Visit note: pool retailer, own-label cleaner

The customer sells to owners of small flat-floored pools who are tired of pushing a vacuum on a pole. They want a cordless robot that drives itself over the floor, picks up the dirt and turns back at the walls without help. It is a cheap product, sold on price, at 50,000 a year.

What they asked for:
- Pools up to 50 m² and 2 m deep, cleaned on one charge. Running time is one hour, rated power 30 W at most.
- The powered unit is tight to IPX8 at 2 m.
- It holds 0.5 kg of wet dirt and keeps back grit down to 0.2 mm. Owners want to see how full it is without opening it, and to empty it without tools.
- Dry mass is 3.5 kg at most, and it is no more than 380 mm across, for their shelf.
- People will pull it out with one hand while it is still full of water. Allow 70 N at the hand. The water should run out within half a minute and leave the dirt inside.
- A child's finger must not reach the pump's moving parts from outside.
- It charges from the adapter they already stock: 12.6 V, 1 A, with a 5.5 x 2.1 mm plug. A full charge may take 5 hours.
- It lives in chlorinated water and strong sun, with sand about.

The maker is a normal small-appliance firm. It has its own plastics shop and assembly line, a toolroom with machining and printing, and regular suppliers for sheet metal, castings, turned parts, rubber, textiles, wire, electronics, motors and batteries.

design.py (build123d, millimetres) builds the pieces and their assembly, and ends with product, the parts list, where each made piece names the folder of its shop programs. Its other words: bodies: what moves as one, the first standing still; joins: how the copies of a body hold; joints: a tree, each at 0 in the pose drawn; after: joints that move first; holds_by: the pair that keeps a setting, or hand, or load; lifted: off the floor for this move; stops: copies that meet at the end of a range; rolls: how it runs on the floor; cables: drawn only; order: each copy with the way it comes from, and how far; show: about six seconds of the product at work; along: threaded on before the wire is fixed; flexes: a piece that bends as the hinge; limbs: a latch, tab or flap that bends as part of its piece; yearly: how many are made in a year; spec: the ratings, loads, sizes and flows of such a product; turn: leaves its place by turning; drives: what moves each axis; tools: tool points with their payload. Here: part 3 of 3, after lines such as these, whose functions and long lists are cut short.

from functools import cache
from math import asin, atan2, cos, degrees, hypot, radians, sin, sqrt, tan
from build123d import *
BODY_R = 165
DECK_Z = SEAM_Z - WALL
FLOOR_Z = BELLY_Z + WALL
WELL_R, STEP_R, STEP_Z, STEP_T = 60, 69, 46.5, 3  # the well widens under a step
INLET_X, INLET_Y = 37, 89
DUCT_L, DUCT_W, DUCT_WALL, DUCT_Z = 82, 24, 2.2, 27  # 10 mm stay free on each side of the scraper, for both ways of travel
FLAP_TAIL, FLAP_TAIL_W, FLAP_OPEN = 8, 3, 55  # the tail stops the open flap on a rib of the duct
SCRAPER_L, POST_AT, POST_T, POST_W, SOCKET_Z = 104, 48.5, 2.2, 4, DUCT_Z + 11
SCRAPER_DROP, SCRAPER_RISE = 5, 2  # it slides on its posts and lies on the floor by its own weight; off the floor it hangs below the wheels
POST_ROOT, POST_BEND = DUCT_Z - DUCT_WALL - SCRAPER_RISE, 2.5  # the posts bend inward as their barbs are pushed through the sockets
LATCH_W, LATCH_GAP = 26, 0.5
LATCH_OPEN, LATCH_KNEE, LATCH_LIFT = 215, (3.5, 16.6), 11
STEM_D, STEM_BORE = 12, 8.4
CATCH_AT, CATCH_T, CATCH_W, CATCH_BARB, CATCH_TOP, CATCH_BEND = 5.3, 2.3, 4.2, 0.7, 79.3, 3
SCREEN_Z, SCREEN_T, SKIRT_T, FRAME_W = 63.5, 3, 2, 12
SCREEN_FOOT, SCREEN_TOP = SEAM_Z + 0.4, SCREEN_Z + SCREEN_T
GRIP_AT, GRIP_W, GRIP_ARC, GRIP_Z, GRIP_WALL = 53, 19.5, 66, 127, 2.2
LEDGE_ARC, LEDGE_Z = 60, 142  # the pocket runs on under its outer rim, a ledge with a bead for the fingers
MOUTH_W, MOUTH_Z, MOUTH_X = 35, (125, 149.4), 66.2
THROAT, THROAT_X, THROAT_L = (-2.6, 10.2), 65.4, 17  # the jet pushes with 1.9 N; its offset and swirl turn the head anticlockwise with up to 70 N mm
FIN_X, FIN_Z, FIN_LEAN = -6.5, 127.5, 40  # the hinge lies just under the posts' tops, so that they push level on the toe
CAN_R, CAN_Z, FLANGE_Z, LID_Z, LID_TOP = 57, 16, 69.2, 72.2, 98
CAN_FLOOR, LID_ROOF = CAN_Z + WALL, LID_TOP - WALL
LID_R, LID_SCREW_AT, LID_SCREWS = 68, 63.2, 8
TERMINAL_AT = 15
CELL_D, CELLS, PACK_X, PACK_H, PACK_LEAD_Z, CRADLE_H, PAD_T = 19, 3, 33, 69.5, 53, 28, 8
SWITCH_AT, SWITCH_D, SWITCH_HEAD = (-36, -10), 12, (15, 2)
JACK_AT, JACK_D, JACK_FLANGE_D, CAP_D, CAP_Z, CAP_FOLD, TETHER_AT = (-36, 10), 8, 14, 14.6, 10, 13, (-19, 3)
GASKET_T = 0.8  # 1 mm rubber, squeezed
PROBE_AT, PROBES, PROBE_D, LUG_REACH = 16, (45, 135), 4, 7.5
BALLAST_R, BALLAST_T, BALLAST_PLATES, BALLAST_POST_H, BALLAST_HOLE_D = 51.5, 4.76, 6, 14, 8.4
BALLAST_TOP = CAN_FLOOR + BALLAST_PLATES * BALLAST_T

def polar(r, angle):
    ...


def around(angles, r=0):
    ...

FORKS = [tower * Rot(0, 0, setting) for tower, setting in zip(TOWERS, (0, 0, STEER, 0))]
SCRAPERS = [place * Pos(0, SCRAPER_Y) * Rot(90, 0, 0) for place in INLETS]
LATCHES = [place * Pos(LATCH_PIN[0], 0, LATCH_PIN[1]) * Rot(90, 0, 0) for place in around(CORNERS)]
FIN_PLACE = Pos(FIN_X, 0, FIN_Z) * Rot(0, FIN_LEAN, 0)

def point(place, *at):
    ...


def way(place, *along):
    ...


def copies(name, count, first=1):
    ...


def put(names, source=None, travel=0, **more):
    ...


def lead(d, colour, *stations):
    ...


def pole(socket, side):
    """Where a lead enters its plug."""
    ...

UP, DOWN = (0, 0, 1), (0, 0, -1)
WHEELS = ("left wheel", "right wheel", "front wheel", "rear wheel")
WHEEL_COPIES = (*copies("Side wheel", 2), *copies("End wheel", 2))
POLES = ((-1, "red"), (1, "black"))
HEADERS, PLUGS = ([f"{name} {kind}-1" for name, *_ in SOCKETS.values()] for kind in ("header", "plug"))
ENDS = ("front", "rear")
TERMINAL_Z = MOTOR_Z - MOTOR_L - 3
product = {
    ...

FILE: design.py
    "limbs": [
        *[{"name": f"{end} catch", "of": fork, "box": [[CATCH_AT - CATCH_T - 0.5, -CATCH_W / 2 - 0.6, DECK_Z + 0.5], [STEM_D, CATCH_W / 2 + 0.6, CATCH_TOP + 1]],
           "at": point(place, CATCH_AT - CATCH_T / 2, 0, DECK_Z + 0.5), "axis": way(place, 0, -1, 0), "range": [0, CATCH_BEND]}
          for end, fork, place in (("front", "Fork-3", FORKS[2]), ("rear", "Fork-4", FORKS[3]))],
        *[{"name": f"{end} barb {k}", "of": f"Scraper bar-{n}", "box": [[side * POST_AT - POST_T, POST_ROOT + 0.5, -POST_W], [side * POST_AT + POST_T, 2 * SOCKET_Z, POST_W]],
           "at": point(place, side * POST_AT, POST_ROOT + 0.5, 0), "axis": way(place, 0, 0, side), "range": [0, POST_BEND]}
          for n, (end, place) in enumerate(zip(ENDS, SCRAPERS), 1) for k, side in enumerate((1, -1), 1)],
        *[{"name": f"hook {k}", "of": f"Latch-{k}", "box": [[-LATCH_W, LATCH_KNEE[1], -LATCH_W], [LATCH_W, 2 * LATCH_KNEE[1], LATCH_W]],
           "at": point(place, *LATCH_KNEE, 0), "axis": way(place, 0, 0, -1), "range": [0, LATCH_LIFT]} for k, place in enumerate(LATCHES, 1)],
    ],
    "stops": [
        *[{"joint": "fin", "at": at, "between": ["Fin-1", "Head shell-1"]} for at in (-FIN_LEAN, 0)],
        *[{"joint": flap, "at": at, "between": [f"Flap-{k}", "Tray-1"]} for k, flap in enumerate(("front flap", "rear flap"), 1) for at in (0, FLAP_OPEN)],
        *[{"joint": f"{end} scraper", "at": at, "between": [meets, "Tray-1"]}
          for k, end in enumerate(ENDS, 1) for at, meets in ((-SCRAPER_DROP, f"{end} barb 1"), (SCRAPER_RISE, f"Scraper bar-{k}"))],
    ],
    # The impeller sits on the pump shaft, which is bonded onto the motor's. On the pack's 11.1 V it takes 0.063 N m and 2.5 A at 2900 rpm; stalled, 9 A give 0.25 N m.
    "drives": [{"joint": "impeller", "by": ["Motor case-1", "Motor rotor-1"], "rated": 0.07, "peak": 0.25, "speed": 17400}],
    "tools": [{"on": "Tray-1", "at": [0, 0, FLOOR_Z], "payload_kg": 0.5}],  # wet dirt, estimated
    "rolls": {"along": [0, 1, 0], "wheels": [list(pair) for pair in zip(WHEELS, WHEEL_COPIES)]},
    # Rails: pack, 11.1 V (12.6 V full), 2.5 A running and 9 A stalled, through J1, the 5 A fuse F1 and the power switch on J3.
    #        5 V, 50 mA, from U1 on the switched rail, for the controller U2 and the buzzer.
    #        Charge, 12.6 V at 1 A, from the outside adapter, which sets current and voltage, through the socket, J2, the resettable 1.5 A fuse F2 and the
    #        ideal diode U3 with Q3 (30 mV) to the pack. The pack's own circuit stops the charge at 4.25 V a cell, and outside 0 to 45 C by its thermistor.
    # Motor: J4, low-side MOSFET Q1 with freewheel diode D2 and shunt R1; leads of 0.75 mm2. It has no brake, encoder or fan.
    #        U2 reads the pack's voltage and chops Q1, so that the motor gets 11.1 V on average at most.
    # Water probes: J5, to an input of U2. The power switch is the stop, and cuts the motor's rail.
    # The leads from the housing are 70 mm longer than drawn, to be plugged in with the lid held above it; the slack folds into the bay behind the bulkhead
    "cables": [
        *[lead(1.7, colour, ((PACK_X - 8 + side * -0.6, -CELL_D - 5 + side * -1, PACK_LEAD_Z - side * 1.2), (-0.8, -0.6, 0)), pole("J1", side)) for side, colour in POLES],
        *[lead(1.7, "red", ((SWITCH_AT[0] + side * 2.5, SWITCH_AT[1], CAN_Z - GASKET_T + 22.5), UP), pole("J3", side)) for side, _ in POLES],
        *[lead(1.7, colour, ((side * TERMINAL_AT, -1.75, TERMINAL_Z), (0, -1, 0)), ((side * 17, -17.5, TERMINAL_Z + 10), UP), ((side * 16.5, -18, BALLAST_TOP - 2), UP),
               *([((2, -25, BALLAST_TOP + 7), (-1, -0.3, 0.1))] if side > 0 else []), pole("J4", side)) for side, colour in POLES],
        *[lead(1.3, colour, ((JACK_AT[0] + side * 1.8, JACK_AT[1], CAN_Z + 13), UP), pole("J2", side)) for side, colour in POLES],
        *[lead(1.2, "yellow", (point(place, 0, 0, CAN_FLOOR + 6), UP), (point(place, 0, 0, BALLAST_TOP), UP), pole("J5", side))
          for side, place in zip((1, -1), around(PROBES, PROBE_AT + LUG_REACH))],
    ],
    # Blades and mesh are joined to bar and frame in the mould, and the plugs come on their leads and go in just before the lid is set down
    "order": [
        put("Tray-1"), put("Belly ring-1", DOWN, 45), put(copies("Step screw", 4), UP, 40), put(copies("Drain valve", 2), DOWN, 20),
        *[step for k in (1, 2) for step in ({"group": f"strainer {k}", "steps": [put(f"Drain strainer-{k}"), put(f"Strainer mesh-{k}", UP, 10)]}, put(f"@strainer {k}", UP, 65))],
        put(copies("Strainer screw", 4), UP, 60),
        *[step for k, (fork, wheel) in enumerate(zip(FORKS, WHEEL_COPIES), 1) for step in (
            {"group": f"wheel set {k}", "steps": [put(f"Fork-{k}"), put(wheel, DOWN, 40), put(f"Axle-{k}", way(fork, -1, 0, 0), 45)]},
            put(f"@wheel set {k}", DOWN, 90))],
        put(copies("Flap", 2), UP, 70), put(copies("Flap keeper", 4), UP, 60), put(copies("Keeper screw", 4), UP, 60),
        *[step for k in (1, 2) for step in ({"group": f"scraper {k}", "steps": [put(f"Scraper bar-{k}"), put(f"Scraper blade-{k}", way(SCRAPERS[k - 1], 0, 0, 1), 10)]}, put(f"@scraper {k}", DOWN, 55))],
        {"group": "screen", "steps": [put("Screen frame-1"), put(copies("Filter mesh", 4), UP, 10)]},
        put("@screen", UP, 40),
        {"group": "motor", "steps": [put(["Motor case-1", "Motor rotor-1"]), put("Motor plate-1", UP, 25), put(copies("Motor washer", 2), UP, 25),
                                     put(copies("Motor screw", 2), UP, 25), put("Pump shaft-1", UP, 20)]},
        {"group": "board", "steps": [put("Control board-1"), put(HEADERS, DOWN, 15)]},
        {"group": "lid", "steps": [
            put("Housing lid-1"), put("@motor", DOWN, 75), put(copies("Plate screw", 2), DOWN, 70), put("Shaft seal-1", UP, 50), put("Shaft seal-2", UP, 50),
            put("@board", DOWN, 65), put(copies("Board screw", 3), DOWN, 60), put(PLUGS, DOWN, 60)]},
        {"group": "switch", "steps": [put("Power switch-1"), put("Switch boot-1", DOWN, 12)]},
        {"group": "sealed unit", "steps": [
            put("Housing-1"), put("@switch", DOWN, 35), put("Switch nut-1", UP, 65),
            put(["Socket gasket-1", *copies("Probe gasket", 2)], DOWN, 15), put(["Charging socket-1", *copies("Water probe", 2)], DOWN, 25),
            put(copies("Probe terminal", 2), UP, 65), put(["Socket nut-1", *copies("Probe nut", 2)], UP, 65), put("Socket cap-1", DOWN, 15), put("Cap screw-1", DOWN, 15),
            *[put([f"Ballast plate-{k}", f"Ballast plate-{k + BALLAST_PLATES}"], UP, 65) for k in range(1, BALLAST_PLATES + 1)],
            put(copies("Ballast washer", 4), UP, 45), put(copies("Ballast screw", 4), UP, 55), put(copies("Heat pad", 2), UP, 55),
            put("Battery pack-1", UP, 65), put("Pack pad-1", UP, 15),
            put("Housing O-ring-1", UP, 35), put("@lid", UP, 85), put(copies("Lid screw", LID_SCREWS), DOWN, 80)]},
        {"group": "shell", "steps": [put("Head shell-1"), put("Hinge shaft-1", path=[[0, -45, 0], [0, 0, -40]])]},
        {"group": "fin", "steps": [put("Fin-1"), put("Float weight-1", way(FIN_PLACE, 1, 0, 0), 15), put("Float cap-1", way(FIN_PLACE, 1, 0, 0), 15)]},
        {"group": "cover", "steps": [
            put("Dome-1"), put("Neck ring-1", UP, 40), put(copies("Ring screw", 4), UP, 40), put("Head channel-1", UP, 45),
            put("Funnel-1", DOWN, 80), put(copies("Funnel screw", 4), DOWN, 70), put("@sealed unit", DOWN, 95), put(copies("Hanger screw", 4), DOWN, 100),
            put("Impeller-1", UP, 35), put("Impeller washer-1", UP, 25), put("Impeller screw-1", UP, 30),
            put("@shell", UP, 45), put(copies("Head screw", 2), UP, 40), put("Nozzle screw-1", (1, 0, 0), 25), put("@fin", (0, 1, 0), 40), put("Fin clip-1", (-1, 0, 0), 10)]},
        put("@cover", UP, 85),
        *[step for k, place in enumerate(LATCHES, 1) for step in (put(f"Latch-{k}", way(place, 1, 0.25, 0), 25), put(f"Latch pin-{k}", way(place, 0, 0, -1), 45))],
    ],
    "show": [
        # The jet turns the head until the toe hooks a post; at the wall the fin rises and lets go, and the half turn lays it back for the other post
        {"move": {"impeller": 1080, "head": 90, "front flap": 45, "rear flap": 45}, "seconds": 0.8},
        {"move": {"impeller": 1440, "roll": -30}, "seconds": 0.4},
        {"move": {"impeller": 2880, "roll": -350}, "seconds": 1.2, "steady": True},
        {"move": {"impeller": 3600, "fin": -FIN_LEAN}, "seconds": 0.7},
        {"move": {"impeller": 3960, "head": 120}, "seconds": 0.3},
        {"move": {"impeller": 4500, "head": 230, "fin": 0}, "seconds": 0.6, "steady": True},
        {"move": {"impeller": 4860, "head": 270}, "seconds": 0.3},
        {"move": {"impeller": 5220, "roll": -320}, "seconds": 0.4},
        {"move": {"impeller": 6660, "roll": 0}, "seconds": 1.2, "steady": True},
    ],
    "spec": {
        # The rating is IPX8 to 2 m, for the sealed unit alone, and says nothing of dust
        "size": [2 * BODY_R, 2 * BODY_R, None], "grams": 3500, "volts": 11.1, "watts": 30, "ip": 68, "run_hours": 1,
        # lifted out by the ledge of its grip while still full of water
        "loads": [{"on": "Head shell-1", "newtons": 70, "way": UP, "at": [*(round(v, 1) for v in polar(GRIP_AT + GRIP_W / 2 + 1, 188)), LEDGE_Z]}],
        "flows": [{"of": "water", "in": [INLET_X, INLET_Y + DUCT_W / 2 - 5, FLOOR_Z], "out": [0, WELL_R + 20, SCREEN_Z - 8], "open": {"rear flap": FLAP_OPEN}, "bore": 8},
                  {"of": "water", "in": [0, WELL_R + 20, SCREEN_TOP + 5], "out": [THROAT_X + 4, sum(THROAT) / 2, sum(MOUTH_Z) / 2], "bore": 5}],
    },
}
